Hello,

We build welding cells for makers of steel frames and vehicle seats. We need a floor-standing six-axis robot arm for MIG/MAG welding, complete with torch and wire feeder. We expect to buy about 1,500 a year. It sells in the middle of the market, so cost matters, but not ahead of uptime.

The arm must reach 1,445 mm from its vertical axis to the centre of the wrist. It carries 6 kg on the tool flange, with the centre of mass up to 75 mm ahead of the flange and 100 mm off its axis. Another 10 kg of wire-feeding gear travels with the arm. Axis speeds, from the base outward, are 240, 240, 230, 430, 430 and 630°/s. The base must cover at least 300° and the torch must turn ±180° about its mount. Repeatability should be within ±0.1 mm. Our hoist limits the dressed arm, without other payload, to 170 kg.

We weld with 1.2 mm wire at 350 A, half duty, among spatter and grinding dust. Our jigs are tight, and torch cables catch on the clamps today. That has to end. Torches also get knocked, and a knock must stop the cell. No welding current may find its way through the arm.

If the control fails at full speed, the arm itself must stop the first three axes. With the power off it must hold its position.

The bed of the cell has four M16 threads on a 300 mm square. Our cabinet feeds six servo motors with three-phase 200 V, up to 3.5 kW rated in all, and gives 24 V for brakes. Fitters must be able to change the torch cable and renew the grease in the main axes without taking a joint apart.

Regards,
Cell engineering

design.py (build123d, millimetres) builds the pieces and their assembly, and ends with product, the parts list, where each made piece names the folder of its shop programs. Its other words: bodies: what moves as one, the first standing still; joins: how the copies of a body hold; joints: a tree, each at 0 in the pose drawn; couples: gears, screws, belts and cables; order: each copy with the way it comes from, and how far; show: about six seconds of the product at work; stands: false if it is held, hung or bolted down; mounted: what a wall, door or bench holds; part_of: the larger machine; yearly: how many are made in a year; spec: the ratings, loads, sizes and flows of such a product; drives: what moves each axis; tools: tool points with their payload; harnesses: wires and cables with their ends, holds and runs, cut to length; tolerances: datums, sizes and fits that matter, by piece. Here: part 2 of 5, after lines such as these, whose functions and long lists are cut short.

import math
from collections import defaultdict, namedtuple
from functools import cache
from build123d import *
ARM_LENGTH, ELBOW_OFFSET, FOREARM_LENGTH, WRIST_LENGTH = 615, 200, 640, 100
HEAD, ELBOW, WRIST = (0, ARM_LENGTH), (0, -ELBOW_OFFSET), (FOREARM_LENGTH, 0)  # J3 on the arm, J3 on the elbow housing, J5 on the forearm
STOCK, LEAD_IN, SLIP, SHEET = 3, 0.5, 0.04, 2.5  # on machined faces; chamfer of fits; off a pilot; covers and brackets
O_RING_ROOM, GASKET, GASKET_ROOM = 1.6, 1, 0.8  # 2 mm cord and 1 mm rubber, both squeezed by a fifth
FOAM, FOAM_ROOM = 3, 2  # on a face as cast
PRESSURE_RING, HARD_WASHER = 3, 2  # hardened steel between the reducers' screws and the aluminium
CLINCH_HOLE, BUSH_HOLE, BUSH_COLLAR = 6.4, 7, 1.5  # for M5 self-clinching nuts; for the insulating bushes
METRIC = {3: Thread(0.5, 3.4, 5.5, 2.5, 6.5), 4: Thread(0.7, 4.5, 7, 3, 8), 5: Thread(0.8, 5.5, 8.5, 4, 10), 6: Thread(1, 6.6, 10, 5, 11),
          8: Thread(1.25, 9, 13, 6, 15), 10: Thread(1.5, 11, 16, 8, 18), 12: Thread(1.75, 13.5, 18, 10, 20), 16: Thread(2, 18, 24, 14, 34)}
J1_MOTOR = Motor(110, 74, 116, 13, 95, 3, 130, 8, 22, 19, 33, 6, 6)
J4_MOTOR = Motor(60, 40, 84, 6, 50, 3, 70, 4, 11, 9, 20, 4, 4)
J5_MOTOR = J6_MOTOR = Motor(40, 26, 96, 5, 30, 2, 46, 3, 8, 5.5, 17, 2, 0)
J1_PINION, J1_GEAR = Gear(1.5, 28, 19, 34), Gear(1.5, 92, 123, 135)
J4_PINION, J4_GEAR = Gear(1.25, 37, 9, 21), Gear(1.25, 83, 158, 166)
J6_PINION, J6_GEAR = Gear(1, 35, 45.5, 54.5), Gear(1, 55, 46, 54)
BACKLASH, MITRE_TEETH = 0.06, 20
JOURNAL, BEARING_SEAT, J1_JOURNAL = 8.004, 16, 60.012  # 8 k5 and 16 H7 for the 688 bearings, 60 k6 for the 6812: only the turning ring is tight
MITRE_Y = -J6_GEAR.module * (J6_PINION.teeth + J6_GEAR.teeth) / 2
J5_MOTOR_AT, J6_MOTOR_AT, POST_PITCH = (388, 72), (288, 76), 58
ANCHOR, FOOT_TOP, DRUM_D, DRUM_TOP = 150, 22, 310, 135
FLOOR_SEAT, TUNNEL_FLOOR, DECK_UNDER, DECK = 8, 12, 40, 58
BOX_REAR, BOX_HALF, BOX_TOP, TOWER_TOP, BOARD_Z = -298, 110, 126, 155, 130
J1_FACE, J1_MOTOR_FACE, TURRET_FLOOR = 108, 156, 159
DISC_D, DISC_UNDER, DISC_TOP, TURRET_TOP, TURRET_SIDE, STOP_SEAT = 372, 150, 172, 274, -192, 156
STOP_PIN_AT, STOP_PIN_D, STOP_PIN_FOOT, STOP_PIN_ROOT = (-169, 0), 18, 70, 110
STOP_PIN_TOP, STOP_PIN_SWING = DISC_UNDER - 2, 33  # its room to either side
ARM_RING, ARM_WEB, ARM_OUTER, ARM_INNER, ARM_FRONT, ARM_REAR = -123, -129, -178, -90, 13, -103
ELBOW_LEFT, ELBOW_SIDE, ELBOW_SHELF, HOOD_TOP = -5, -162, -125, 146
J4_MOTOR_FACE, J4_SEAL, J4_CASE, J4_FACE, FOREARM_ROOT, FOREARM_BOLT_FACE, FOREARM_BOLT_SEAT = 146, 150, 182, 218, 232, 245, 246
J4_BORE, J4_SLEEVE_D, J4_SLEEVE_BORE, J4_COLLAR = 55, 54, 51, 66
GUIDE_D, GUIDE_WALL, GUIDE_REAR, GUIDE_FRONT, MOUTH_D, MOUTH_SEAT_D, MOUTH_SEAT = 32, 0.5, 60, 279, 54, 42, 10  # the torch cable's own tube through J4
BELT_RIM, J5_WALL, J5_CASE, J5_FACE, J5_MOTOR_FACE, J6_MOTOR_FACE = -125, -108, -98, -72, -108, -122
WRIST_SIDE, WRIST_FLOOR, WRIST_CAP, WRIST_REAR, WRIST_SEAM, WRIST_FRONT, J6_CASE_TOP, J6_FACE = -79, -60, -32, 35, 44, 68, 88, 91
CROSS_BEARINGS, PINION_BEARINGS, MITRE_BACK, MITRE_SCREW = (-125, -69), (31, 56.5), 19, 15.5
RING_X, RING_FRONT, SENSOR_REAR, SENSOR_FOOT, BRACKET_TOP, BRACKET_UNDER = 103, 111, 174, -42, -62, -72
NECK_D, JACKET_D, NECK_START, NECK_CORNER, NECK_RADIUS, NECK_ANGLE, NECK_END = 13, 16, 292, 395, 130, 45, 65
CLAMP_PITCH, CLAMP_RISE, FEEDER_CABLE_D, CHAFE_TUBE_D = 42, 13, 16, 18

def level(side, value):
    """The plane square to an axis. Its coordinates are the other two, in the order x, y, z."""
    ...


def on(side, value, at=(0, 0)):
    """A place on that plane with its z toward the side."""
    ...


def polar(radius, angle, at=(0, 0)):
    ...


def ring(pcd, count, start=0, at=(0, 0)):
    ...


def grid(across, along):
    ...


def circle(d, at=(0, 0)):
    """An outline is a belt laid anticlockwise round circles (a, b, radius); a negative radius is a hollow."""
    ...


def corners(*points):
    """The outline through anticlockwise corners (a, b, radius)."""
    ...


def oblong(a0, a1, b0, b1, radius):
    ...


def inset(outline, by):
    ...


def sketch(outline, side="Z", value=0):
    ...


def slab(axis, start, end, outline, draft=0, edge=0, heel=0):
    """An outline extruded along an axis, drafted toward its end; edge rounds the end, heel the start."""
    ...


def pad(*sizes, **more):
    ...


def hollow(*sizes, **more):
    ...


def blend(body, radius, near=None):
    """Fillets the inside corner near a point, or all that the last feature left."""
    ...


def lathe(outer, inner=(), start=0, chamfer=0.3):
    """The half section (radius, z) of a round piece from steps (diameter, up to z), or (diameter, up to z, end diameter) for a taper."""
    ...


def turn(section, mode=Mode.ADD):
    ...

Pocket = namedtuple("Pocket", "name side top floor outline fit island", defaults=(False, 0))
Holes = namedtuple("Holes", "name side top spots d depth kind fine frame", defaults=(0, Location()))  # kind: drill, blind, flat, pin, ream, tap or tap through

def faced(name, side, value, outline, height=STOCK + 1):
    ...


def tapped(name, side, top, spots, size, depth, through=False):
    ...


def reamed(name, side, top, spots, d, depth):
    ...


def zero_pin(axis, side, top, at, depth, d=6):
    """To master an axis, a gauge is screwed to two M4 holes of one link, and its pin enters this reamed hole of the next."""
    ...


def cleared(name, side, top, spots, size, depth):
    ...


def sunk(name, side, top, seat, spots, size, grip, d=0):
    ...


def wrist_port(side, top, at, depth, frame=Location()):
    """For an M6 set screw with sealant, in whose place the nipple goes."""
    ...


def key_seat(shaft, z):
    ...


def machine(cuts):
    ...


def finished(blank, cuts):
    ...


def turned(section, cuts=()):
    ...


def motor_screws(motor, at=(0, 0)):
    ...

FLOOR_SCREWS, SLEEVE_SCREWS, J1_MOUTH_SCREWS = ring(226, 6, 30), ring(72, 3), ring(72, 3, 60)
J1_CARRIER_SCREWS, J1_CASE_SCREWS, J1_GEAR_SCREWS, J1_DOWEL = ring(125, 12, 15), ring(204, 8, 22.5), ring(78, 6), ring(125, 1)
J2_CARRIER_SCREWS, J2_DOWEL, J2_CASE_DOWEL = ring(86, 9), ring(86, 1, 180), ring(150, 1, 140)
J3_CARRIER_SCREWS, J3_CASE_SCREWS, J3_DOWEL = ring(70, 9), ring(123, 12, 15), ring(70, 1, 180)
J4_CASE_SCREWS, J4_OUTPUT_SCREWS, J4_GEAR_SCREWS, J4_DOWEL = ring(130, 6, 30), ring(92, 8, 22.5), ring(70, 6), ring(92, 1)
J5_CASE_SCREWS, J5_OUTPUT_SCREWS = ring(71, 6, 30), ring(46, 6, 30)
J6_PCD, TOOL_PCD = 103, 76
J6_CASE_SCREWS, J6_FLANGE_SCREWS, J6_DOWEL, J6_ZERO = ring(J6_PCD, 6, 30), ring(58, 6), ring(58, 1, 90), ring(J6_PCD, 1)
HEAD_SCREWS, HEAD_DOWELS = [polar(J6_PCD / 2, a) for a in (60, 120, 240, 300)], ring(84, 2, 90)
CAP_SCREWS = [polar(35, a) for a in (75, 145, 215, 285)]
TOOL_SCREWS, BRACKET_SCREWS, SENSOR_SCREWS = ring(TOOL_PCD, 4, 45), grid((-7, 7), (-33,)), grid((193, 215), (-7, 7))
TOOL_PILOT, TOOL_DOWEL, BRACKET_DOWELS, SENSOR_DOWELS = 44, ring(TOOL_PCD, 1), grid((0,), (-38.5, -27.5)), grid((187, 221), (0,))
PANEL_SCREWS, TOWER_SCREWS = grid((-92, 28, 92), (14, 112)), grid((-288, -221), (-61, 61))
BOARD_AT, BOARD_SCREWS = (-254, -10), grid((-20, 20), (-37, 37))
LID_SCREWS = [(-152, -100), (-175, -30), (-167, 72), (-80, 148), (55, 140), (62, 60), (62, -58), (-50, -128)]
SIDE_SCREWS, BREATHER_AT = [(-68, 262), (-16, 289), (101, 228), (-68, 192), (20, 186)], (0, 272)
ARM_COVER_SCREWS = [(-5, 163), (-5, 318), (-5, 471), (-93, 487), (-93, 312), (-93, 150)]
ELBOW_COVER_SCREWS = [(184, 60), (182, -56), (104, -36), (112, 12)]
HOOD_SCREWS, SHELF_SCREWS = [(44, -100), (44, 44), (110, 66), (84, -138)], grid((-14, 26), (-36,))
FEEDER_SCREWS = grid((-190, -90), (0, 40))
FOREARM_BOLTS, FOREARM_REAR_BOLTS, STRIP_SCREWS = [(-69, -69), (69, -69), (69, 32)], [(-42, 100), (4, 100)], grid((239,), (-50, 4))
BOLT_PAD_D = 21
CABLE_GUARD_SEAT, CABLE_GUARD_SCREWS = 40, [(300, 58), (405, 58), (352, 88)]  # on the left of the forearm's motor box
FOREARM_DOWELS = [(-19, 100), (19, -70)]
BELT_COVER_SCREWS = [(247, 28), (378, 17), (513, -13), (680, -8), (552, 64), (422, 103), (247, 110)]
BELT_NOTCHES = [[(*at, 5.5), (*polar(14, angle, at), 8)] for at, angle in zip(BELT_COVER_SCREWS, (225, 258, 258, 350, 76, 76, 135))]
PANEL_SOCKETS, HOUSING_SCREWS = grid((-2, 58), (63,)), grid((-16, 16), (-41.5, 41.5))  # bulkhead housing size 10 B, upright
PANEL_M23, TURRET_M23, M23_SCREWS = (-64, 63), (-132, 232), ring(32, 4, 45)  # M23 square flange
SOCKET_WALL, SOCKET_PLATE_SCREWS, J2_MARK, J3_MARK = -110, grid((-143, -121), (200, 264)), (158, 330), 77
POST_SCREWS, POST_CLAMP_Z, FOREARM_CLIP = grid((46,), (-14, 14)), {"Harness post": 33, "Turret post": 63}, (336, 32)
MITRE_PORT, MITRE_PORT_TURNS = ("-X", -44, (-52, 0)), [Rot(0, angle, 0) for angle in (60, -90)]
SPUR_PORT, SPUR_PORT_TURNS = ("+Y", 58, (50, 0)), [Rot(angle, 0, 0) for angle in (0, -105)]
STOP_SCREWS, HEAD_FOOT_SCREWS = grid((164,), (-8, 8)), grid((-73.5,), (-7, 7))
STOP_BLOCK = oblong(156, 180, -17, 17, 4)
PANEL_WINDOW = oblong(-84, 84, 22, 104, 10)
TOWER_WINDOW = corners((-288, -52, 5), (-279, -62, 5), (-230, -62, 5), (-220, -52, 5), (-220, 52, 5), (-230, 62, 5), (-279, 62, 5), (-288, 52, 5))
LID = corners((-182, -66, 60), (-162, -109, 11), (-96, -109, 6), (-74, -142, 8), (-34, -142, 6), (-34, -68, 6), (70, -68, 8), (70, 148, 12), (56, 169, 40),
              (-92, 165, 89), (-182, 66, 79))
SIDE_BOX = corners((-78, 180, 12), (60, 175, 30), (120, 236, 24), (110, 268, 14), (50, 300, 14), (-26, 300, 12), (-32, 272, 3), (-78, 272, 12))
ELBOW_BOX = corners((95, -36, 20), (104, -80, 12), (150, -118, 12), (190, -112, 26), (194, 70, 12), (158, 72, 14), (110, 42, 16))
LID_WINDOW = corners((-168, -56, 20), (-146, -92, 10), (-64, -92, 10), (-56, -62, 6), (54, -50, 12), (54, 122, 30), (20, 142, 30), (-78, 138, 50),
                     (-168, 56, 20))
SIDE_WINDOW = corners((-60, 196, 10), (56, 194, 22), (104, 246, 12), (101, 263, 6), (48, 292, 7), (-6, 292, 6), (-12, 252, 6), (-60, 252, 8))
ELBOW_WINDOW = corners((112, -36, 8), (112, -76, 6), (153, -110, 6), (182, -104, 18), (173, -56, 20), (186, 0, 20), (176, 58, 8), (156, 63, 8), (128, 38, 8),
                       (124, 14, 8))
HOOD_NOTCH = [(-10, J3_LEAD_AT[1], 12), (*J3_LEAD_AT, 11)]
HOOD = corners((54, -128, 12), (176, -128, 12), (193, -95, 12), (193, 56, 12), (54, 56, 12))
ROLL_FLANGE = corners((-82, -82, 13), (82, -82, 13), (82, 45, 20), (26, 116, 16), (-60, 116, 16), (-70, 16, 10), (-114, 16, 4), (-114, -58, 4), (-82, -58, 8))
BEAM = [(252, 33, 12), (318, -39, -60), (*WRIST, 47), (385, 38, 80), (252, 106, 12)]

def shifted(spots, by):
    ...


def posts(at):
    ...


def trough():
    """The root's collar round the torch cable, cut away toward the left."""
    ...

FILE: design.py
# Ahead of the motors the beam is a closed box: a deck under the belts, and a vaulted back toward the torch cable
BEAM_WALL, BEAM_BACK, BACK_DRAFT, DECK_REAR, DECK_HOLES = 6, -70, 35, 414, [(470, 44), (555, 22)]
BACK = corners((372, 13, 26), (579, -31, 30), (579, 61, 30), (392, 112, 26))


def beam_back(start, wall):
    """The vault, or with a wall the room in it."""
    slope = math.radians(BACK_DRAFT)
    rear, front = (inset(BACK, by + wall / math.cos(slope)) for by in (0, (BEAM_BACK + 93 - wall) * math.tan(slope)))
    with BuildPart() as body:
        loft([sketch(rear, "Y", -93), sketch(front, "Y", BEAM_BACK - wall)], ruled=True)
        fillet(body.edges().group_by(Axis.Y)[-1], 10 - wall)
        if wall:
            pad("Y", -93, start, rear)
    return body.part


def beam_deck():
    with BuildPart() as body:
        pad("Y", J5_WALL - STOCK, J5_WALL - STOCK + BEAM_WALL, inset(BEAM, 3))
        split(bisect_by=Plane.YZ.offset(DECK_REAR))
        for at in DECK_HOLES:  # for the core
            hollow("Y", BELT_RIM, -99, circle(26, at))
    return body.part


@cache
def forearm_casting():
    motor_box = corners((243, 34, 10), (436, 34, 24), (440, 102, 16), (396, 116, 40), (243, 116, 10))
    with BuildPart() as body:
        pad("Y", BELT_RIM - STOCK, -92, BEAM, edge=6)
        pad("Y", -100, 22, motor_box, edge=9)
        blend(body, 5)
        pad("Y", -110, -77, circle(93, WRIST))
        blend(body, 6)
        pad("Y", -56, -113, corners((236, -46, 17), (352, -46, 40), (398, 22, 17), (390, 50, 17), (236, 50, 17)), edge=16, heel=5)
        blend(body, 2.5)
        add(trough())
        pad("X", FOREARM_ROOT - STOCK, FOREARM_BOLT_FACE, ROLL_FLANGE, edge=2)
        blend(body, 4)
        for at in FOREARM_BOLTS:
            pad("X", FOREARM_BOLT_FACE - 1, FOREARM_BOLT_SEAT + 2, circle(BOLT_PAD_D, at))
        add(beam_back(-93, 0))
        for at in CABLE_GUARD_SCREWS:
            pad("Y", 20, CABLE_GUARD_SEAT + STOCK, circle(20, at), draft=5)
        # rooms
        hollow("Y", BELT_RIM - 5, -99, inset(BEAM, 6), edge=3)
        hollow("Y", -110, 16, inset(motor_box, 6), edge=3)
        add(beam_back(-100, BEAM_WALL), mode=Mode.SUBTRACT)
        pad("Y", -97, J5_WALL - STOCK, [(*WRIST, 44), (598, 54, 1), (598, -34, 1)])
        add(beam_deck())
        for at in BELT_COVER_SCREWS:
            pad("Y", -97, BELT_RIM - STOCK, circle(11, at))
        for at, face in ((J5_MOTOR_AT, J5_MOTOR_FACE), (J6_MOTOR_AT, J6_MOTOR_FACE)):
            for (x, z), wall in zip(posts(at), (37, 114)):
                pad("Y", -86, face - 2, oblong(x - 6, x + 6, min(z - 5, wall), max(z + 5, wall), 2))
        for y, z in FOREARM_REAR_BOLTS:
            pad("X", FOREARM_BOLT_FACE, 260, corners((y - 11, z - 11, 9), (y + 13, z - 11, 1), (y + 13, z + 11.5, 1), (y - 11, z + 11.5, 1)))
        hollow("X", 220, 420, corners((-46, -48, 28), (48, -48, 28), (48, 14, 16), (20, 33, 16), (-46, 33, 24)))
        pad("X", FOREARM_ROOT - STOCK, FOREARM_BOLT_FACE - 2, circle(130))
        pad("X", FOREARM_ROOT + 6, GUIDE_FRONT, [(0, 0, 27), (-44, 0, 19)], edge=3)  # closed duct of the wrist leads, round the guide tube
        hollow("X", 220, GUIDE_FRONT - MOUTH_SEAT, [(0, 0, MOUTH_SEAT_D / 2 + 1), (-20, 0, 11)], edge=3)
        hollow("X", 220, GUIDE_FRONT, circle(MOUTH_SEAT_D - 2 * STOCK))
        hollow("Y", -66, -105, corners((252, -38, 10), (346, -38, 30), (390, 32, 10), (252, 32, 10)), edge=8)
        hollow("Y", -66, -104, oblong(312, 368, 10, 60, 8))
        hollow("Y", -80, -20, oblong(FOREARM_BOLT_FACE - 1, GUIDE_FRONT - MOUTH_SEAT + 3, -10, 10, 6), edge=3, heel=3)
        hollow("Y", -120, -70, circle(54, WRIST))
        hollow("Y", J5_CASE + STOCK, -70, circle(76, WRIST))
    return body.part


FOREARM_CUTS = [
    faced("cover face", "-Y", BELT_RIM, oblong(225, 705, -65, 135, 26)),
    tapped("cover", "-Y", BELT_RIM, BELT_COVER_SCREWS, 4, 10),
    *sunk("J5 case", "-Y", J5_WALL - STOCK - 1, J5_WALL, shifted(J5_CASE_SCREWS, WRIST), 4, 14),
    *[cut for at, face in ((J5_MOTOR_AT, J5_MOTOR_FACE), (J6_MOTOR_AT, J6_MOTOR_FACE)) for cut in (
        faced("motor plate seat", "-Y", face, oblong(at[0] - 28, at[0] + 28, at[1] - 35.5, at[1] + 35.5, 6), 3),
        tapped("motor plate", "-Y", face, posts(at), 4, 10))],
    faced("J5 rim", "+Y", -80, circle(100, WRIST)),
    faced("cable guard seats", "+Y", CABLE_GUARD_SEAT, oblong(280, 425, 38, 108, 11)),
    tapped("cable guard", "+Y", CABLE_GUARD_SEAT, CABLE_GUARD_SCREWS, 5, 12),
    Pocket("J5 case face", "+Y", -80, J5_CASE, circle(82, WRIST)),
    Pocket("J5 case seat", "+Y", J5_CASE, J5_WALL - STOCK - 1, circle(60, WRIST), True),
    faced("root face", "-X", FOREARM_ROOT, oblong(-130, 100, -100, 135, 26)),
    Pocket("sleeve seat", "-X", FOREARM_ROOT, FOREARM_ROOT + 4, circle(J4_COLLAR), True),
    Pocket("seat of the guide mouth", "-X", GUIDE_FRONT - MOUTH_SEAT - 3, GUIDE_FRONT + 1, circle(MOUTH_SEAT_D), True),
    reamed("dowels", "-X", FOREARM_ROOT, FOREARM_DOWELS, 8, 8.5),
    tapped("rear bolts", "-X", FOREARM_ROOT, FOREARM_REAR_BOLTS, 10, 19),
    *[Pocket("bolt seat", side, y + math.copysign(BOLT_PAD_D / 2 + 1, y), y - math.copysign(BOLT_PAD_D / 2 + 0.2, y),
             oblong(FOREARM_BOLT_SEAT, FOREARM_BOLT_SEAT + 14, z - 17.5, z + 17.5, 6.5)) for side, (y, z) in zip(("-Y", "+Y", "+Y"), FOREARM_BOLTS)],
    cleared("front bolts", "-X", FOREARM_ROOT, FOREARM_BOLTS, 10, 15),
]
FOREARM_TAPS = [tapped("cable clip", "-Y", -66, [FOREARM_CLIP], 4, 10), tapped("zero strip", "-Y", -114, STRIP_SCREWS, 4, 10),
                zero_pin("J5", "-Z", -42, (602, -100), 9), zero_pin("J5", "-Z", -42, (607, -117), 4, 4)]


def make_forearm():
    return finished(forearm_casting(), FOREARM_CUTS + FOREARM_TAPS)


def belt_room():
    """The inside of the belt cover."""
    with BuildPart() as room:
        pad("Y", BELT_RIM + 3, -142, inset(BEAM, 4), draft=16, edge=2)
        pad("Y", -141, -146, oblong(253, 380, 39, 105, 8), draft=18, edge=2)
        for notch in BELT_NOTCHES:
            hollow("Y", -147, BELT_RIM + 4, inset(notch, -4.5), draft=2)
    return room.part


@cache
def belt_cover_casting():
    with BuildPart() as body:
        pad("Y", BELT_RIM + 2, BELT_RIM - 5, BEAM, draft=2)
        pad("Y", BELT_RIM - 4, -146, inset(BEAM, 1), draft=18, edge=3)
        pad("Y", -140, -150, corners((248, 34, 9), (384, 32, 9), (392, 70, 60), (384, 110, 9), (248, 110, 9)), draft=18, edge=2)
        for notch in BELT_NOTCHES:
            hollow("Y", -151, BELT_RIM - 5, inset(notch, -0.5), draft=2)
        add(belt_room(), mode=Mode.SUBTRACT)
    return body.part


BELT_COVER_CUTS = [faced("joint face", "+Y", BELT_RIM, oblong(225, 705, -65, 135, 26)), cleared("cover screws", "+Y", BELT_RIM, BELT_COVER_SCREWS, 4, 6)]


def make_belt_cover():
    return finished(belt_cover_casting(), BELT_COVER_CUTS)


WRIST_PLATE, PINION_AT = [(0, 0, 58), (-54, 36, 6), (-54, -36, 6)], (MITRE_Y, 0)


@cache
def wrist_body_casting():
    with BuildPart() as body:
        pad("Y", WRIST_SIDE - STOCK, WRIST_CAP + STOCK, [(0, 0, 44), (WRIST_SEAM + 1, -42, 2), (WRIST_SEAM + 1, 42, 2)])
        pad("X", WRIST_REAR, WRIST_SEAM + STOCK, WRIST_PLATE, heel=5)
        hollow("Y", WRIST_CAP + STOCK, WRIST_FLOOR + STOCK, circle(52), draft=3, edge=4)
        hollow("X", 20, 80, circle(36))
    return body.part


WRIST_BODY_CUTS = [
    faced("J5 rim", "-Y", WRIST_SIDE, oblong(-60, 80, -60, 60, 26)),
    Pocket("J5 output seat", "-Y", WRIST_SIDE, J5_FACE, circle(64), True),
    faced("cap face", "+Y", WRIST_CAP, oblong(-60, WRIST_REAR - 0.5, -60, 60, 11)),
    Pocket("mitre room", "+Y", WRIST_CAP, WRIST_FLOOR, circle(58)),
    Pocket("O-ring seat", "+Y", WRIST_CAP, WRIST_CAP - O_RING_ROOM, circle(63)),
    Pocket("hub room", "+Y", WRIST_FLOOR, MITRE_Y - MITRE_BACK, circle(20)),
    Pocket("cross shaft bearing seat", "+Y", MITRE_Y - MITRE_BACK, CROSS_BEARINGS[1], circle(BEARING_SEAT), True),
    Holes("cross shaft", "+Y", CROSS_BEARINGS[1], [(0, 0)], 13, 3, "drill"),
    cleared("J5 output", "+Y", WRIST_FLOOR, J5_OUTPUT_SCREWS, 4, 12),
    tapped("cap", "+Y", WRIST_CAP, CAP_SCREWS, 3, 7),
    faced("joint face", "+X", WRIST_SEAM, circle(200)),
    Pocket("seal seat", "+X", WRIST_SEAM, WRIST_SEAM - 5, circle(47), True),
    Pocket("sleeve bore", "+X", WRIST_SEAM - 5, WRIST_REAR - 0.4, circle(42)),
    Pocket("pinion bearing seat", "+X", WRIST_SEAM, PINION_BEARINGS[0], circle(BEARING_SEAT, PINION_AT), True),
    Holes("pinion shaft", "+X", PINION_BEARINGS[0], [PINION_AT], 13, 5, "drill"),
    tapped("head", "+X", WRIST_SEAM, HEAD_SCREWS, 4, WRIST_SEAM - WRIST_REAR, True),
    tapped("foot of the head", "+X", WRIST_SEAM, HEAD_FOOT_SCREWS, 4, 8),
    reamed("head dowels", "+X", WRIST_SEAM, HEAD_DOWELS, 4, 6),
]
WRIST_BODY_PORTS = [cut for frame in MITRE_PORT_TURNS for cut in wrist_port(*MITRE_PORT, 16, frame)]


def make_wrist_body():
    return finished(wrist_body_casting(), WRIST_BODY_CUTS + WRIST_BODY_PORTS)


HEAD_FOOT, HEAD_SEAT = WRIST_SEAM + 8, WRIST_SEAM + 12


@cache
def wrist_head_casting():
    with BuildPart() as body:
        pad("X", WRIST_SEAM - STOCK, WRIST_FRONT + STOCK, WRIST_PLATE, draft=1.5)
        pad("X", WRIST_SEAM - STOCK, HEAD_FOOT, oblong(WRIST_SIDE - STOCK, -30, -44, 44, 3), draft=2)
        pad("X", WRIST_SEAM, PINION_BEARINGS[1] + 2.5, circle(47, PINION_AT), draft=2, edge=2)  # over the J6 pinion
        hollow("X", WRIST_FRONT + STOCK, WRIST_SEAM - STOCK, circle(60), draft=3)
    return body.part


WRIST_HEAD_CUTS = [
    faced("joint face", "-X", WRIST_SEAM, circle(200)),
    Pocket("pinion room", "-X", WRIST_SEAM, J6_PINION.z1 + 1, circle(39, PINION_AT)),
    Pocket("pinion bearing seat", "-X", J6_PINION.z1 + 1, PINION_BEARINGS[1] + 5.1, circle(BEARING_SEAT, PINION_AT), True),
    Holes("relief of the inner ring", "-X", PINION_BEARINGS[1] + 5.1, [PINION_AT], 13, 1, "flat"),
    reamed("dowels", "-X", WRIST_SEAM, HEAD_DOWELS, 4, 7),
    faced("J6 case face", "+X", WRIST_FRONT, circle(200)),
    Pocket("J6 case seat", "+X", WRIST_FRONT, WRIST_SEAM - 0.5, circle(66), True),
    Pocket("seat of the foot screws", "+X", HEAD_FOOT, HEAD_FOOT - 2, oblong(-90, -69, -12, 12, 4.5)),
    cleared("foot", "+X", HEAD_FOOT - 2, HEAD_FOOT_SCREWS, 4, 6),
    *sunk("wrist body", "+X", WRIST_FRONT, HEAD_SEAT, HEAD_SCREWS, 4, 12),
    tapped("J6 case", "+X", WRIST_FRONT, J6_CASE_SCREWS, 4, 12),
    reamed("J6 zero pin", "+X", WRIST_FRONT, J6_ZERO, 4, 8),
    faced("side of the foot", "-Y", WRIST_SIDE, oblong(20, 80, -70, 70, 26)),
    tapped("J5 zero gauge", "-Y", WRIST_SIDE, grid((WRIST_SEAM + 4,), (-16, 16)), 4, 8),
    tapped("J6 zero plate", "-Y", -60, [(HEAD_SEAT + 2, -29), (HEAD_SEAT + 2, 21)], 4, 7),
    tapped("J6 vernier", "-Y", -60, grid((WRIST_FRONT - 3.5,), (-28, 28)), 3, 6),
]
WRIST_HEAD_PORTS = [cut for frame in SPUR_PORT_TURNS for cut in wrist_port(*SPUR_PORT, 26, frame)]


def make_wrist_head():
    return finished(wrist_head_casting(), WRIST_HEAD_CUTS + WRIST_HEAD_PORTS)


HOOD_GAP, HOOD_ROUNDS = 1.5, {"Barrel strip": (J4_MOTOR_FACE - STOCK - 1, 200, 170), "Mouth strip": (30, 70, MOUTH_D)}  # from x, to x, diameter
HOOD_UNDERSIDE, HOOD_SEAM = Pos(0, ELBOW_LEFT + 1, -128) * Rot(181.5, 0, 0), 80
HOOD_REAR = Pos(54, ELBOW_LEFT + 1, 0) * Rot(0, 0, -1.5) * Rot(0, -90, 0)
HOOD_DRAINS = [HOOD_UNDERSIDE * Pos(91, -82), HOOD_REAR * Pos(-112, 130)]  # blanked by screws


def hood_shell():
    rim = ELBOW_LEFT + STOCK
    with BuildPart() as body:
        pad("Y", rim - 2, HOOD_TOP, HOOD, draft=1.5, edge=6)
        for at in HOOD_SCREWS:
            pad("Y", rim - 2, rim + 9, [(*at, 8), (at[0] + (120 - at[0]) / 5, at[1] - (36 + at[1]) / 5, 12)], draft=3)
        hollow("Y", rim - 3, HOOD_TOP - 4, inset(HOOD, 4), draft=1.5, edge=3)
    return body.part


@cache
def motor_hood_casting():
    with BuildPart() as body:
        add(hood_shell())
        for start, end, d in HOOD_ROUNDS.values():
            hollow("X", start, end, circle(d + 2 * HOOD_GAP))
        hollow("X", 30, 70, HOOD_NOTCH)  # way of the J3 leads
        add(HOOD_UNDERSIDE * slab("Z", -0.8, 1, oblong(HOOD_SEAM - 1, HOOD_SEAM + 1, -HOOD_TOP, -16, 0)), mode=Mode.SUBTRACT)  # seam
    return body.part


MOTOR_HOOD_CUTS = [faced("joint face", "-Y", ELBOW_LEFT + STOCK, oblong(20, 210, -160, 90, 26)), cleared("ears", "-Y", ELBOW_LEFT + STOCK, HOOD_SCREWS, 5, 9),
                   Holes("screw seats", "+Y", 7, HOOD_SCREWS, 11, 2, "flat")]
MOTOR_HOOD_TAPS = [tapped("drain", "+Z", 0.5, [(0, 0)], 4, 5, True)._replace(frame=place) for place in HOOD_DRAINS]


def make_motor_hood():
    return finished(motor_hood_casting(), MOTOR_HOOD_CUTS + MOTOR_HOOD_TAPS)


@cache
def roll_flange_casting():
    with BuildPart() as body:
        pad("X", FOREARM_ROOT + STOCK, J4_FACE - STOCK, ROLL_FLANGE, draft=2)
        hollow("X", J4_FACE - STOCK, FOREARM_ROOT + STOCK, circle(J4_BORE - 5), draft=2)
    return body.part


ROLL_FLANGE_CUTS = [
    faced("rear", "-X", J4_FACE, oblong(-130, 100, -100, 135, 26)),
    Pocket("J4 output seat", "-X", J4_FACE, J4_FACE + 4, circle(72), True),
    Holes("J4 dowel", "-X", J4_FACE, J4_DOWEL, 8, 9, "ream"),
    Holes("rear bolts", "-X", J4_FACE, FOREARM_REAR_BOLTS, METRIC[10].sink, 6, "flat"),
    faced("front", "+X", FOREARM_ROOT, oblong(-130, 100, -100, 135, 26)),
    Pocket("sleeve seat", "+X", FOREARM_ROOT, FOREARM_ROOT - 4, circle(J4_COLLAR), True),
    Pocket("O-ring seat", "+X", FOREARM_ROOT - 4, FOREARM_ROOT - 4 - O_RING_ROOM, circle(J4_SLEEVE_D + 5.4)),
    Pocket("sleeve bore", "+X", FOREARM_ROOT - 4, J4_FACE + 3, circle(J4_BORE)),
    reamed("forearm dowels", "+X", FOREARM_ROOT, FOREARM_DOWELS, 8, 8.5),
    *sunk("J4 output", "+X", FOREARM_ROOT, J4_FACE + 7, J4_OUTPUT_SCREWS, 6, 7),
    cleared("rear bolts", "+X", FOREARM_ROOT, FOREARM_REAR_BOLTS, 10, 9),
]
ROLL_FLANGE_TAPS = [tapped("front bolts", "+X", FOREARM_ROOT, FOREARM_BOLTS, 10, 14, True),
                    tapped("J4 zero gauge", "-Z", -82, grid((J4_FACE + 7,), (-58, -48)), 4, 8)]


def make_roll_flange():
    return finished(roll_flange_casting(), ROLL_FLANGE_CUTS + ROLL_FLANGE_TAPS)


# ---------------------------------------------------------------- gears and shafts
def tip(gear):
    return gear.module * (gear.teeth + 2)


def teeth(module, count, value=0, backlash=BACKLASH):
    """Involute teeth of 20 degrees, one of them on +x."""
    pitch, pressure = module * count / 2, math.radians(20)
    base, root = pitch * math.cos(pressure), pitch - 1.25 * module

    def half(radius):
        angle = math.acos(min(base / radius, 1))
        return math.degrees((math.pi * module / 2 - backlash) / (2 * pitch) + math.tan(pressure) - pressure - math.tan(angle) + angle)

    flank = (max(base, root), pitch, pitch + module)
    with BuildSketch(level("Z", value)) as face:
        with BuildLine():
            with BuildLine(mode=Mode.PRIVATE) as tooth:
                for side in (-1, 1):
                    ThreePointArc(*[polar(r, side * half(r)) for r in flank])
                    if base > root:
                        Line(polar(root, side * half(root)), polar(base, side * half(base)))
                Line(*[polar(flank[2], side * half(flank[2])) for side in (-1, 1)])
                Line(polar(root, half(root)), polar(root, 360 / count - half(root)))
            add([edge.rotate(Axis.Z, 360 * k / count) for k in range(count) for edge in tooth.edges()])
        make_face()
    return face.sketch.face()


def geared(section, gear, cuts=(), motor=None):
    with BuildPart() as piece:
        turn(section)
        extrude(sketch(circle(tip(gear) + 2), "Z", gear.z0) - teeth(gear.module, gear.teeth, gear.z0), gear.z1 - gear.z0, dir=(0, 0, 1), mode=Mode.SUBTRACT)
        machine(cuts)
        if motor:
            hollow("Z", gear.z0, gear.z1, oblong(0, keyway_floor(motor), -motor.key / 2, motor.key / 2, 0))
    return piece.part


def keyway_floor(motor):
    return motor.shaft / 2 + motor.key / 2 - 0.2  # DIN 6885


def pinion_section(gear, motor):
    return lathe([(tip(gear), gear.z1)], [(motor.shaft, gear.z1)], gear.z0)


J1_PINION_SECTION, J4_PINION_SECTION = pinion_section(J1_PINION, J1_MOTOR), pinion_section(J4_PINION, J4_MOTOR)
J1_GEAR_SECTION = lathe([(60 - SLIP, J1_GEAR.z0), (tip(J1_GEAR), J1_GEAR.z1), (64, 138), (J1_JOURNAL, 148)], [(54, 148)], J1_GEAR.z0 - 2.5)
J1_GEAR_CUTS = sunk("reducer input", "+Z", J1_GEAR.z1, J1_GEAR.z0 + 6.5, J1_GEAR_SCREWS, 5, 6.5)
J4_GEAR_PILOT = 60 - SLIP
J4_GEAR_SECTION = lathe([(tip(J4_GEAR), J4_GEAR.z1), (J4_GEAR_PILOT, J4_GEAR.z1 + 2.5)], [(J4_BORE, J4_GEAR.z1 + 2.5)], J4_GEAR.z0)
J4_GEAR_CUTS = sunk("reducer input", "-Z", J4_GEAR.z0, J4_GEAR.z0 + 4.5, J4_GEAR_SCREWS, 4, 3.5)
J6_PINION_SECTION = lathe([(7.98, PINION_BEARINGS[0] - 2), (7.98, PINION_BEARINGS[0] - 1, JOURNAL), (JOURNAL, PINION_BEARINGS[0] + 5), (10, J6_PINION.z0),
                           (tip(J6_PINION), J6_PINION.z1), (10, PINION_BEARINGS[1]), (JOURNAL, PINION_BEARINGS[1] + 5)], start=7)
J6_PINION_CUTS = [key_seat(8, MITRE_SCREW)]
J6_GEAR_BORE, J6_GEAR_SEAT = 45, 45.04  # H6, shrunk on the 45 r5 seat of the reducer's input
J6_GEAR_SECTION = lathe([(tip(J6_GEAR), J6_GEAR.z1)], [(J6_GEAR_BORE, J6_GEAR.z1)], J6_GEAR.z0)
MITRE_SPACER_SECTION = lathe([(10.5, PINION_BEARINGS[0])], [(8.1, PINION_BEARINGS[0])], MITRE_BACK, 0.2)  # sets the mitre gear's mounting distance
PULLEY_WIDTH = 12
J5_PULLEY_Y, J6_PULLEY_Y = (face - J5_MOTOR.shoulder - PULLEY_WIDTH / 2 for face in (J5_MOTOR_FACE, J6_MOTOR_FACE))
CROSS_SHAFT_SECTION = lathe([(7.98, CROSS_BEARINGS[0] - 2), (7.98, CROSS_BEARINGS[0] - 1, JOURNAL), (JOURNAL, CROSS_BEARINGS[0] + 5), (10, CROSS_BEARINGS[1]),
                             (JOURNAL, CROSS_BEARINGS[1] + 5), (JOURNAL, CROSS_BEARINGS[1] + 6, 7.98), (7.98, MITRE_Y - 7)], start=-140)
# The mitre's bearing locates the cross shaft. The pulley's bearing floats in the J5 input, where a wave washer takes up the stack
# and draws the shaft the way the mitre thrusts.
WAVE_ROOM, WAVE_STRIP, WAVE_PRESS = 1.2, 0.2, 0.3
PULLEY_SPACER_SECTION = lathe([(10.5, CROSS_BEARINGS[0])], [(8.1, CROSS_BEARINGS[0])], J6_PULLEY_Y + PULLEY_WIDTH / 2, 0.2)

CROSS_SHAFT_CUTS = [key_seat(8, z) for z in (J6_PULLEY_Y, MITRE_Y - MITRE_SCREW)]


def make_j1_pinion():
    return geared(J1_PINION_SECTION, J1_PINION, motor=J1_MOTOR)


def make_j1_gear():
    return geared(J1_GEAR_SECTION, J1_GEAR, J1_GEAR_CUTS)


def make_j4_pinion():
    return geared(J4_PINION_SECTION, J4_PINION, motor=J4_MOTOR)


def make_j4_gear():
    return geared(J4_GEAR_SECTION, J4_GEAR, J4_GEAR_CUTS)


def make_j6_pinion():
    return geared(J6_PINION_SECTION, J6_PINION, J6_PINION_CUTS)


def make_j6_gear():
    return geared(J6_GEAR_SECTION, J6_GEAR)


def make_cross_shaft():
    return turned(CROSS_SHAFT_SECTION, CROSS_SHAFT_CUTS)


def make_pulley_spacer():
    return turned(PULLEY_SPACER_SECTION)


def make_mitre_spacer():
    return turned(MITRE_SPACER_SECTION)


# ---------------------------------------------------------------- sleeves, rings and torch
# Each sleeve ends in a cone that opens the lip of its seal.
J1_SLEEVE_SECTION = lathe([(84, DECK_UNDER + 8), (52 - SLIP, J1_MOTOR_FACE), (52 - SLIP, J1_MOTOR_FACE + 5, 48.5)], [(45, J1_MOTOR_FACE + 5)], DECK_UNDER + 4,
                          0.8)
J1_SLEEVE_CUTS = [cleared("flange", "-Z", DECK_UNDER + 4, SLEEVE_SCREWS, 4, 4), tapped("mouth", "-Z", DECK_UNDER + 4, J1_MOUTH_SCREWS, 4, 4, True)]
# An acetal bell keeps the trunk off the J1 sleeve's steel and its screws
J1_MOUTH_LIP, J1_MOUTH_SEAT = DECK_UNDER - 4.5, DECK_UNDER - 0.5
J1_MOUTH_SECTION = lathe([(85, DECK_UNDER + 4), (44.8, DECK_UNDER + 16)],
                         [(60, J1_MOUTH_LIP + 1.5, 52), (52, J1_MOUTH_LIP + 4.5, 45), (45, J1_MOUTH_LIP + 9, 41), (41, J1_MOUTH_LIP + 13, 40), (40, DECK_UNDER + 16)],
                         J1_MOUTH_LIP, 0.8)
J1_MOUTH_CUTS = [*sunk("flange", "-Z", J1_MOUTH_LIP, J1_MOUTH_SEAT, J1_MOUTH_SCREWS, 4, 4.5),
                 Holes("heads of the sleeve's screws", "-Z", J1_MOUTH_LIP, SLEEVE_SCREWS, 8, 8.5, "drill")]
J4_SLEEVE_SECTION = lathe([(J4_SLEEVE_D - 1.4, J4_SEAL, J4_SLEEVE_D), (J4_SLEEVE_D, FOREARM_ROOT - 4), (J4_COLLAR - SLIP, FOREARM_ROOT + 4)],
                          [(J4_SLEEVE_BORE, FOREARM_ROOT - 3), (J4_SLEEVE_BORE, FOREARM_ROOT + 4, J4_SLEEVE_BORE + 4)], J4_SEAL - 4)
# A bell at each end of the guide tube. The front one is glued to it; the rear one is its bearing and gap seal.
GUIDE_MOUTH_SECTION = lathe([(MOUTH_SEAT_D - 0.1, 0), (MOUTH_D, 20)], [(GUIDE_D + 0.2, 0), (30.8, 2), (30.8, 10, 33), (33, 16, 37), (37, 20, 44)], -MOUTH_SEAT, 0.5)
GUIDE_TUBE_REAR = GUIDE_REAR + 1
# The J6 sleeve's mouth flares to the torch cable's bend
J6_SLEEVE_SECTION = lathe([(39.2, WRIST_REAR + 2, 40), (40, J6_FACE - 3), (48 - SLIP, J6_FACE)],
                          [(38.2, WRIST_REAR + 2, 36.8), (36.8, WRIST_REAR + 6, 35.6), (35.6, WRIST_REAR + 12, 35), (35, J6_FACE)], WRIST_REAR, 0.6)
FLANGE_BACK, FLANGE_SEAT, TOOL_BORE = J6_CASE_TOP + 1, WRIST_LENGTH - 4.5, 38
TOOL_FLANGE_SECTION = lathe([(114, WRIST_LENGTH - 2), (114, WRIST_LENGTH, 110)], [(68, J6_FACE), (TOOL_BORE, WRIST_LENGTH - 2.5), (TOOL_PILOT, WRIST_LENGTH)],
                            FLANGE_BACK, 0.5)
TOOL_FLANGE_CUTS = [*sunk("J6 output", "+Z", WRIST_LENGTH, FLANGE_SEAT, J6_FLANGE_SCREWS, 4, FLANGE_SEAT - J6_FACE),
                    tapped("tool", "+Z", WRIST_LENGTH, TOOL_SCREWS, 5, WRIST_LENGTH - FLANGE_BACK, True),
                    reamed("tool dowel", "+Z", WRIST_LENGTH, TOOL_DOWEL, 5, 6),
                    reamed("J6 dowel and zero pin", "+Z", WRIST_LENGTH, J6_DOWEL + J6_ZERO, 4, WRIST_LENGTH - FLANGE_BACK + 0.5),
                    Holes("rim", "+Z", WRIST_LENGTH, ring(J6_PCD, 12)[1:], 4, WRIST_LENGTH - FLANGE_BACK, "drill")]
INSULATING_DISC_SECTION = lathe([(TOOL_PILOT - SLIP, WRIST_LENGTH), (92, RING_X), (TOOL_PILOT - SLIP, RING_X + 3)], [(TOOL_BORE, RING_X + 3)], WRIST_LENGTH - 2)
INSULATING_DISC_CUTS = [Holes("bushes", "+Z", RING_X, TOOL_SCREWS, BUSH_HOLE, 3, "drill"), reamed("tool dowel", "+Z", RING_X, TOOL_DOWEL, 5, 3.5)]
TORCH_RING_SECTION = lathe([(90, RING_FRONT)], [(TOOL_PILOT, RING_FRONT)], RING_X, 0.6)
TORCH_RING_CUTS = [Holes("bush collars", "+Z", RING_FRONT, TOOL_SCREWS, 11.5, BUSH_COLLAR, "flat"),
                   Holes("bushes", "+Z", RING_FRONT - BUSH_COLLAR, TOOL_SCREWS, BUSH_HOLE, 6.5, "drill"),
                   reamed("tool dowel", "+Z", RING_FRONT, TOOL_DOWEL, 5, 8.5), reamed("bracket dowels", "+Z", RING_FRONT, BRACKET_DOWELS, 3, 8.5),
                   *sunk("bracket", "-Z", RING_X, RING_X + 5, BRACKET_SCREWS, 5, 3)]
INSULATING_BUSH_SECTION = lathe([(BUSH_HOLE - 0.2, 0), (11, BUSH_COLLAR)], [(5.2, BUSH_COLLAR)], -9, 0.2)  # reaches into the disc or plate
# The torch's front end is measured from the corner of the neck.
JACKET_START, JACKET_END, JACKET_WALL, COLLAR_TOP, NOZZLE_REAR = 332, 93, 0.5, 99, 122
NECK_SLEEVE_D, COLLAR_LAP = 13.8, 3
# The collar is shut in between jacket and insulator. Its bush lines the jacket's straight, laps the neck's sleeve and centres the neck.
COLLAR_SECTION = lathe([(JACKET_D - 2 * JACKET_WALL - 0.25, JACKET_END), (24, COLLAR_TOP)], [(NECK_SLEEVE_D, NECK_END + 1), (NECK_D + 0.1, COLLAR_TOP)],
                       NECK_END - COLLAR_LAP, 0.3)
STEM_REAR, STEM_END = NECK_END - 10, 106
NECK_STEM_SECTION = lathe([(10, NECK_END - 2), (8.5, NECK_END), (NECK_D, STEM_END)], [(5.5, STEM_END)], STEM_REAR, 0.2)
STEM_THREAD, NECK_STEM_CUTS = (True, 10, 1, STEM_REAR, NECK_END - 1.5), [tapped("tip holder", "+Z", STEM_END, [(0, 0)], 10, 14)._replace(fine=1)]
TIP_SEAT, TIP_THREAD, HOLDER_REAR, HOLDER_WAIST = 156, 9, STEM_END - 12, STEM_END + 12
TIP_HOLDER_SECTION = lathe([(10, STEM_END - 2), (8.5, STEM_END), (14, HOLDER_WAIST), (11, TIP_SEAT)], start=HOLDER_REAR, chamfer=0.2)
GAS_WAY = Holes("gas way", "-Z", HOLDER_REAR, [(0, 0)], 5, 43, "blind")
TIP_HOLDER_CUTS = [Holes("gas ports", "+X", 5.5, grid((0,), (130, 135)), 2.5, 11, "drill"), tapped("contact tip", "+Z", TIP_SEAT, [(0, 0)], 6, TIP_THREAD + 2),
                   Holes("liner guide", "+Z", TIP_SEAT, [(0, 0)], 3.4, 20, "drill")]
HOLDER_THREADS, NOZZLE_THREAD = [(True, 10, 1, HOLDER_REAR, STEM_END - 1.5), (True, 14, 1, STEM_END, HOLDER_WAIST)], (False, 18, 1, NOZZLE_REAR, 133)
NOZZLE_KNURL = (22, 142, 160)  # diameter, from, to
NOZZLE_SECTION = lathe([(20.6, NOZZLE_KNURL[1]), NOZZLE_KNURL[::2], (20, 178), (20, 190, 16)], [(18, 133), (16.92, 137), (16, 172), (16, 182, 14), (14, 190)],
                       NOZZLE_REAR)
STOP_PIN_SHANK = STOP_PIN_D + 0.032  # the middle of r7
STOP_PIN_SECTION = lathe([(STOP_PIN_D - 0.5, STOP_PIN_FOOT + 2, STOP_PIN_SHANK), (STOP_PIN_SHANK, STOP_PIN_TOP)], start=STOP_PIN_FOOT, chamfer=0.8)


def make_j1_sleeve():
    return turned(J1_SLEEVE_SECTION, J1_SLEEVE_CUTS)


def make_j1_mouth():
    return turned(J1_MOUTH_SECTION, J1_MOUTH_CUTS)


def make_guide_tube():
    """It turns with the forearm, parts the torch cable from the wrist's wiring, and shuts the elbow's rooms off from the cell."""
    return turned(lathe([(GUIDE_D, GUIDE_FRONT)], [(GUIDE_D - 2 * GUIDE_WALL, GUIDE_FRONT)], GUIDE_TUBE_REAR, 0))


def make_guide_mouth():
    return turned(GUIDE_MOUTH_SECTION)


def make_j4_sleeve():
    return turned(J4_SLEEVE_SECTION)


def make_j6_sleeve():
    return turned(J6_SLEEVE_SECTION)


def make_stop_pin():
    """In a runaway of J1 it bends and takes up 585 to 636 J, which is too little, and is then driven out and renewed."""
    return turned(STOP_PIN_SECTION)


def make_tool_flange():
    return turned(TOOL_FLANGE_SECTION, TOOL_FLANGE_CUTS)


def make_insulating_disc():
    return turned(INSULATING_DISC_SECTION, INSULATING_DISC_CUTS)


def make_torch_ring():
    return turned(TORCH_RING_SECTION, TORCH_RING_CUTS)


def make_insulating_bush():
    return turned(INSULATING_BUSH_SECTION)


def make_collar():
    return turned(COLLAR_SECTION)


def make_neck_stem():
    """The inner tube's front straight, which is screwed on once the jacket is in place."""
    return turned(NECK_STEM_SECTION, NECK_STEM_CUTS)


def make_tip_holder():
    return turned(TIP_HOLDER_SECTION, [GAS_WAY, *TIP_HOLDER_CUTS])


def make_nozzle():
    return turned(NOZZLE_SECTION)


NECK_TANGENT = NECK_RADIUS * math.tan(math.radians(NECK_ANGLE / 2))
NECK_WALL, NECK_THREAD, NECK_FLAT, NECK_FLAT_END = 2, 11, -5.7, NECK_START + 5
TORCH_NECK_CUTS = [faced("flat that clocks the neck", "-Z", NECK_FLAT, oblong(NECK_START - 5, NECK_FLAT_END, -10, 10, 2.5), 1.5)]
ON_NECK = Pos(NECK_CORNER, 0, 0) * Rot(0, 90 + NECK_ANGLE, 0)


def swan_tube(d, bore, start, end):
    """One layer of the neck, from an x behind the bend to a length beyond its corner."""
    with BuildPart() as piece:
        with BuildLine(Plane.XZ) as path:
            FilletPolyline((start, 0), (NECK_CORNER, 0), polar(end, -NECK_ANGLE, (NECK_CORNER, 0)), radius=NECK_RADIUS)
        with BuildSketch(level("X", start)):
            Circle(d / 2)
            Circle(bore / 2, mode=Mode.SUBTRACT)
        sweep(path=path.wire())
    return piece.part


def torch_neck_blank():
    with BuildPart() as piece:
        add(swan_tube(NECK_D, NECK_D - 2 * NECK_WALL, NECK_START, NECK_END))
        with Locations(ON_NECK):
            hollow("Z", NECK_END - NECK_THREAD, NECK_END, circle(10))
    return piece.part


def make_torch_neck():
    """The inner tube, which carries the welding current and the gas."""
    return finished(torch_neck_blank(), TORCH_NECK_CUTS)


def make_neck_jacket():
    """The dead outer tube. Its rear straight and the neck's front straight are so short that it swings on round the bend, clear of the sleeve."""
    return swan_tube(JACKET_D, JACKET_D - 2 * JACKET_WALL, JACKET_START, JACKET_END)


# ---------------------------------------------------------------- milled from plate
STOP_BLOCK_CUTS = sunk("turret", "-Z", DRUM_TOP + 2, DRUM_TOP + 9, STOP_SCREWS, 6, 12)
TORCH_BRACKET = corners((RING_FRONT, -42, 1), (146, BRACKET_UNDER, 3), (241, BRACKET_UNDER, 3), (241, BRACKET_TOP, 1), (176, BRACKET_TOP, 7), (146, -50, 7),
                        (126, -24, 2), (RING_FRONT, -24, 1))
BRACKET_HALF = 14
TORCH_BRACKET_CUTS = [tapped("torch ring", "-X", RING_FRONT, BRACKET_SCREWS, 5, 11), reamed("ring dowels", "-X", RING_FRONT, BRACKET_DOWELS, 3, 6),
                      *sunk("sensor", "-Z", BRACKET_UNDER, BRACKET_UNDER + 5, SENSOR_SCREWS, 5, 5),
                      reamed("sensor dowels", "-Z", BRACKET_UNDER, SENSOR_DOWELS, 4, 10.5)]
SENSOR_SPACER = oblong(183, 225, -BRACKET_HALF, BRACKET_HALF, 3)
SENSOR_SPACER_CUTS = [cleared("sensor", "+Z", SENSOR_FOOT, SENSOR_SCREWS, 5, SENSOR_FOOT - BRACKET_TOP), reamed("dowels", "+Z", SENSOR_FOOT, SENSOR_DOWELS, 4, 20.5)]


def make_stop_block():
    return finished(slab("Z", DRUM_TOP + 2, STOP_SEAT, STOP_BLOCK), STOP_BLOCK_CUTS)


def make_torch_bracket():
    return finished(slab("Y", -BRACKET_HALF, BRACKET_HALF, TORCH_BRACKET), TORCH_BRACKET_CUTS)


def make_sensor_spacer():
    return finished(slab("Z", BRACKET_TOP, SENSOR_FOOT, SENSOR_SPACER), SENSOR_SPACER_CUTS)


# ---------------------------------------------------------------- sheet metal
def on_side(value, at, angle):
    """A place on a right-hand cover, with its y at an angle forward of the link's z."""
    return on("-Y", value, at) * Rot(0, 0, -angle)


def seen(place, spots):
    return [(p.X, p.Z) for p in ((place * Pos(*at)).position for at in spots)]


CLAMP_SCREWS = grid((-CLAMP_PITCH / 2, CLAMP_PITCH / 2), (0,))
STAND_WEB, STAND_FOOT, STAND_END, STAND_WIDTH, STAND_HEIGHT, STAND_TOP, STAND_TILT = 16, 28, 37, 58, 20, 25, 12
STAY_WIDTH, STAY_END, STAY_LEG, STAY_REACH, STAY_TILT, STAY_TURN = 36, 22, 104, 78, 70, 29
FOOT_SCREWS, STAY_SCREWS, STAY_NUTS = shifted(CLAMP_SCREWS, (0, STAND_FOOT)), grid((-10, 10), (13,)), ring(CLAMP_PITCH, 2, 90 - STAY_TURN)
STAND_SEAT = Pos(0, STAND_WEB, STAND_HEIGHT) * Rot(-STAND_TILT, 0, 0) * Pos(0, -STAND_WEB)
STAY_SEAT = Pos(0, 0, SHEET) * Rot(-STAY_TILT, 0, 0) * Pos(0, -STAY_REACH) * Rot(0, 0, -90 - STAY_TURN)
TURRET_STAY = on_side(TURRET_SIDE - SHEET, (64, 253), -53)
ARM_STANDS = [on_side(ARM_OUTER - SHEET, (-45, 182), 0), on_side(ARM_OUTER - SHEET, (-56, 446), 176)]
ELBOW_STAND, ELBOW_CLAMP = on_side(ELBOW_SIDE - SHEET, (137, -55), 38), on_side(ELBOW_SIDE - SHEET, (143, 34), -62)

Flat = namedtuple("Flat", "outline thickness windows taps", defaults=([],))


def bolted(spots, size):
    return [circle(METRIC[size].clear, at) for at in spots]


def pierced(spots, d=CLINCH_HOLE):
    return [circle(d, at) for at in spots]


def threaded(spots, size, thickness):
    return tapped("", "+Z", thickness, spots, size, thickness, True)


FLOOR_PLATE = Flat(circle(237), SHEET, bolted(FLOOR_SCREWS, 4))
GLIDE_PLATE = FLOOR_PLATE._replace(thickness=1)  # the trunk's spiral lies on it in cable grease
FLOOR_UNDER = FLOOR_SEAT - GLIDE_PLATE.thickness - SHEET
PANEL_SHEET, MOTOR_SHEET = 4, 3  # one diameter of their threads
TURRET_NUTS, ARM_NUTS = [*seen(TURRET_STAY, STAY_SCREWS), BREATHER_AT], [p for s in ARM_STANDS for p in seen(s, FOOT_SCREWS)]
ELBOW_NUTS = seen(ELBOW_STAND, FOOT_SCREWS) + seen(ELBOW_CLAMP, CLAMP_SCREWS)
CONNECTOR_PLATE = Flat(oblong(-99, 99, 7, 119, 6), PANEL_SHEET,
                       [*bolted(PANEL_SCREWS, 4), circle(20, PANEL_M23), *[oblong(y - 17.5, y + 17.5, z - 33, z + 33, 2) for y, z in PANEL_SOCKETS]],
                       [threaded([p for at in PANEL_SOCKETS for p in shifted(HOUSING_SCREWS, at)], 4, PANEL_SHEET),
                        threaded(shifted(M23_SCREWS, PANEL_M23), 3, PANEL_SHEET)])
BATTERY_LID = Flat(oblong(BOX_REAR + 3, -214, -68, 68, 8), 1.5, bolted(TOWER_SCREWS, 4))
PANEL_GASKET = Flat(CONNECTOR_PLATE.outline, GASKET, [*bolted(PANEL_SCREWS, 4), PANEL_WINDOW])
BATTERY_GASKET = Flat(BATTERY_LID.outline, GASKET, [*bolted(TOWER_SCREWS, 4), TOWER_WINDOW])
TURRET_COVER = Flat(inset(SIDE_BOX, 0.5), SHEET, bolted(SIDE_SCREWS, 5) + pierced(TURRET_NUTS))
ARM_COVER = Flat(corners((-101, 136, 5), (3, 152, 5), (3, 480, 5), (-101, 498, 5)), SHEET, bolted(ARM_COVER_SCREWS, 5) + pierced(ARM_NUTS))
ELBOW_COVER = Flat(inset(ELBOW_BOX, 0.5), SHEET, bolted(ELBOW_COVER_SCREWS, 5) + pierced(ELBOW_NUTS))
LID_GASKET = Flat(LID, FOAM, [*bolted(LID_SCREWS, 5), LID_WINDOW])
TURRET_GASKET = Flat(TURRET_COVER.outline, GASKET, [*bolted(SIDE_SCREWS, 5), SIDE_WINDOW])
ELBOW_GASKET = Flat(ELBOW_COVER.outline, GASKET, [*bolted(ELBOW_COVER_SCREWS, 5), ELBOW_WINDOW])
SOCKET_PLATE = Flat(oblong(-150, -114, 194, 270, 4), MOTOR_SHEET, [*bolted(SOCKET_PLATE_SCREWS, 4), circle(20, TURRET_M23)],
                    [threaded(shifted(M23_SCREWS, TURRET_M23), 3, MOTOR_SHEET)])
J2_PRESSURE_RING = Flat(circle(103), PRESSURE_RING, [*bolted(J2_CARRIER_SCREWS, 10), circle(66)])
J3_PRESSURE_RING = Flat(circle(85), PRESSURE_RING, [*bolted(J3_CARRIER_SCREWS, 8), circle(52)])
ZERO_STRIP = Flat(oblong(FOREARM_ROOT + 1, FOREARM_BOLT_FACE, -57, 14, 2), 1.5, bolted(STRIP_SCREWS, 4))
# It keeps clamps at the side off the torch cable, and ends short of the torch bracket's swing
CABLE_GUARD = Flat(corners((286, -46, 10), (472, -46, 16), (472, 34, 16), (364, 102, 10), (340, 102, 10), (286, 66, 10)), SHEET,
                   bolted(CABLE_GUARD_SCREWS, 5))
WRIST_LID = Flat([(0, 0, 41), (29, -24, 5), (29, 24, 5)], SHEET, bolted(CAP_SCREWS, 3))
MOTOR_PLATE = Flat(corners((-8, -35, 3), (8, -35, 3), (21, -22, 3), (21, 22, 3), (8, 35, 3), (-8, 35, 3), (-21, 22, 3), (-21, -22, 3)), MOTOR_SHEET,
                   [circle(J5_MOTOR.spigot + 0.3), *[[(-2, y, 2.25), (2, y, 2.25)] for _, y in posts((0, 0))]],
                   [threaded(motor_screws(J5_MOTOR), 3, MOTOR_SHEET)])
FEEDER_BRACKET = Flat(corners((-214, -20, 8), (-40, -56, 20), (40, -56, 8), (40, -22, 8), (-42, -22, 8), (-66, 56, 8), (-214, 56, 8)), 8,
                      bolted(SHELF_SCREWS, 8) + pierced(FEEDER_SCREWS, BUSH_HOLE))
INSULATING_PLATE = Flat(oblong(-220, -60, -34, 58, 6), 2, pierced(FEEDER_SCREWS, BUSH_HOLE))
TURRET_LID, DOME_D, DOME_TOP_D, DOME_HEIGHT = Flat(LID, 1.5, bolted(LID_SCREWS, 5)), 120, 84, 14


def flat_piece(flat):
    with BuildPart() as piece:
        pad("Z", 0, flat.thickness, flat.outline)
        extrude([sketch(window) for window in flat.windows], flat.thickness, dir=(0, 0, 1), mode=Mode.SUBTRACT)
        machine(flat.taps)
    return piece.part


def make_floor_plate():
    return flat_piece(FLOOR_PLATE)


def make_glide_plate():
    return flat_piece(GLIDE_PLATE)


def make_connector_plate():
    return flat_piece(CONNECTOR_PLATE)


def make_battery_lid():
    return flat_piece(BATTERY_LID)


def make_turret_cover():
    return flat_piece(TURRET_COVER)


def make_arm_cover():
    return flat_piece(ARM_COVER)


def make_elbow_cover():
    return flat_piece(ELBOW_COVER)


def make_zero_strip():
    return flat_piece(ZERO_STRIP)


def make_cable_guard():
    return flat_piece(CABLE_GUARD)


def make_wrist_lid():
    return flat_piece(WRIST_LID)


def make_motor_plate():
    return flat_piece(MOTOR_PLATE)


def make_feeder_bracket():
    return flat_piece(FEEDER_BRACKET)


def make_insulating_plate():
    return flat_piece(INSULATING_PLATE)


def make_panel_gasket():
    return flat_piece(PANEL_GASKET)


def make_battery_gasket():
    return flat_piece(BATTERY_GASKET)


def make_lid_gasket():
    return flat_piece(LID_GASKET)


def make_turret_gasket():
    return flat_piece(TURRET_GASKET)


def make_elbow_gasket():
    return flat_piece(ELBOW_GASKET)


def make_socket_plate():
    return flat_piece(SOCKET_PLATE)


def make_j2_pressure_ring():
    return flat_piece(J2_PRESSURE_RING)


def make_j3_pressure_ring():
    return flat_piece(J3_PRESSURE_RING)


def dome(lift):
    """All that lies under the lid's dome, a lift away from its underside."""
    out = lift * math.tan(math.atan2(2 * DOME_HEIGHT, DOME_D - DOME_TOP_D) / 2)
    with BuildPart() as body:
        revolve(sketch(corners((0, -20, 0), (230, -20, 0), (230, lift, 0), (DOME_D / 2 + out, lift, 10 - lift),
                               (DOME_TOP_D / 2 + out, DOME_HEIGHT + lift, 14 + lift), (0, DOME_HEIGHT + lift, 0)), "Y"), Axis.Z)
    return body.part


def make_turret_lid():
    with BuildPart() as piece:
        add(flat_piece(TURRET_LID._replace(thickness=2 * DOME_HEIGHT)))
        add(dome(TURRET_LID.thickness), mode=Mode.INTERSECT)
        add(dome(0), mode=Mode.SUBTRACT)
    return piece.part


def clamp_bracket(width, section, feet, seat):
    with BuildPart() as piece:
        pad("X", -width / 2, width / 2, section)
        machine([cleared("foot", "+Z", SHEET, feet, 5, SHEET), Holes("nuts", "+Z", 0, CLAMP_SCREWS, CLINCH_HOLE, SHEET, "drill", frame=seat)])
    return piece.part


def make_clamp_stand():
    """A Z of sheet that lifts a conduit clamp off a cover. Its top rises toward the joint, so that the slack bows outward."""
    inner, knee = STAND_WEB - SHEET, (STAND_WEB, STAND_HEIGHT)
    rim, under = polar(STAND_TOP, 180 - STAND_TILT, knee), STAND_HEIGHT - SHEET * math.tan(math.radians(45 - STAND_TILT / 2))
    section = corners((inner, 0, 2 * SHEET), (STAND_END, 0, 0), (STAND_END, SHEET, 0), (STAND_WEB, SHEET, SHEET), (*knee, 2 * SHEET), (*rim, 0),
                      (*polar(SHEET, 270 - STAND_TILT, rim), 0), (inner, under, SHEET))
    return clamp_bracket(STAND_WIDTH, section, FOOT_SCREWS, STAND_SEAT)


def make_turret_stay():
    """An angle of sheet that holds the feeder's conduit out beyond the sweep of the lower arm."""
    rim = polar(STAY_LEG, 180 - STAY_TILT, (0, SHEET))
    section = corners((-SHEET * math.tan(math.radians(STAY_TILT / 2)), 0, 2 * SHEET), (STAY_END, 0, 0), (STAY_END, SHEET, 0), (0, SHEET, SHEET), (*rim, 0),
                      (*polar(SHEET, 270 - STAY_TILT, rim), 0))
    return clamp_bracket(STAY_WIDTH, section, STAY_SCREWS, STAY_SEAT)


POST_FACE, POST_END, POST_OVER = 30, 55, 9


def post_nuts(name):
    return shifted(CLAMP_SCREWS, (0, POST_CLAMP_Z[name]))


def post(name):
    """An angle of sheet for the trunk's clamp on either side of J1."""
    height = POST_CLAMP_Z[name] + POST_OVER
    with BuildPart() as piece:
        pad("Y", -STAND_WIDTH / 2, STAND_WIDTH / 2, corners((POST_FACE, 0, 2 * SHEET), (POST_END, 0, 0), (POST_END, SHEET, 0),
                                                            (POST_FACE + SHEET, SHEET, SHEET), (POST_FACE + SHEET, height, 0), (POST_FACE, height, 0)))
        machine([cleared("foot", "+Z", SHEET, POST_SCREWS, 5, SHEET), Holes("nuts", "-X", POST_FACE, post_nuts(name), CLINCH_HOLE, SHEET, "drill")])
    return piece.part


def make_harness_post():
    return post("Harness post")


def make_turret_post():
    return post("Turret post")


CELL_X = (-11, 11)  # two AA holders
BATTERY_BOARD = Flat(oblong(-26, 26, -43, 43, 0), 1.6, [circle(3.2, at) for at in BOARD_SCREWS] + [circle(2.64, (x + 6 * side, 23.24 * side)) for x in CELL_X
                                                                                                   for side in (-1, 1)])


def make_battery_board():
    return flat_piece(BATTERY_BOARD)
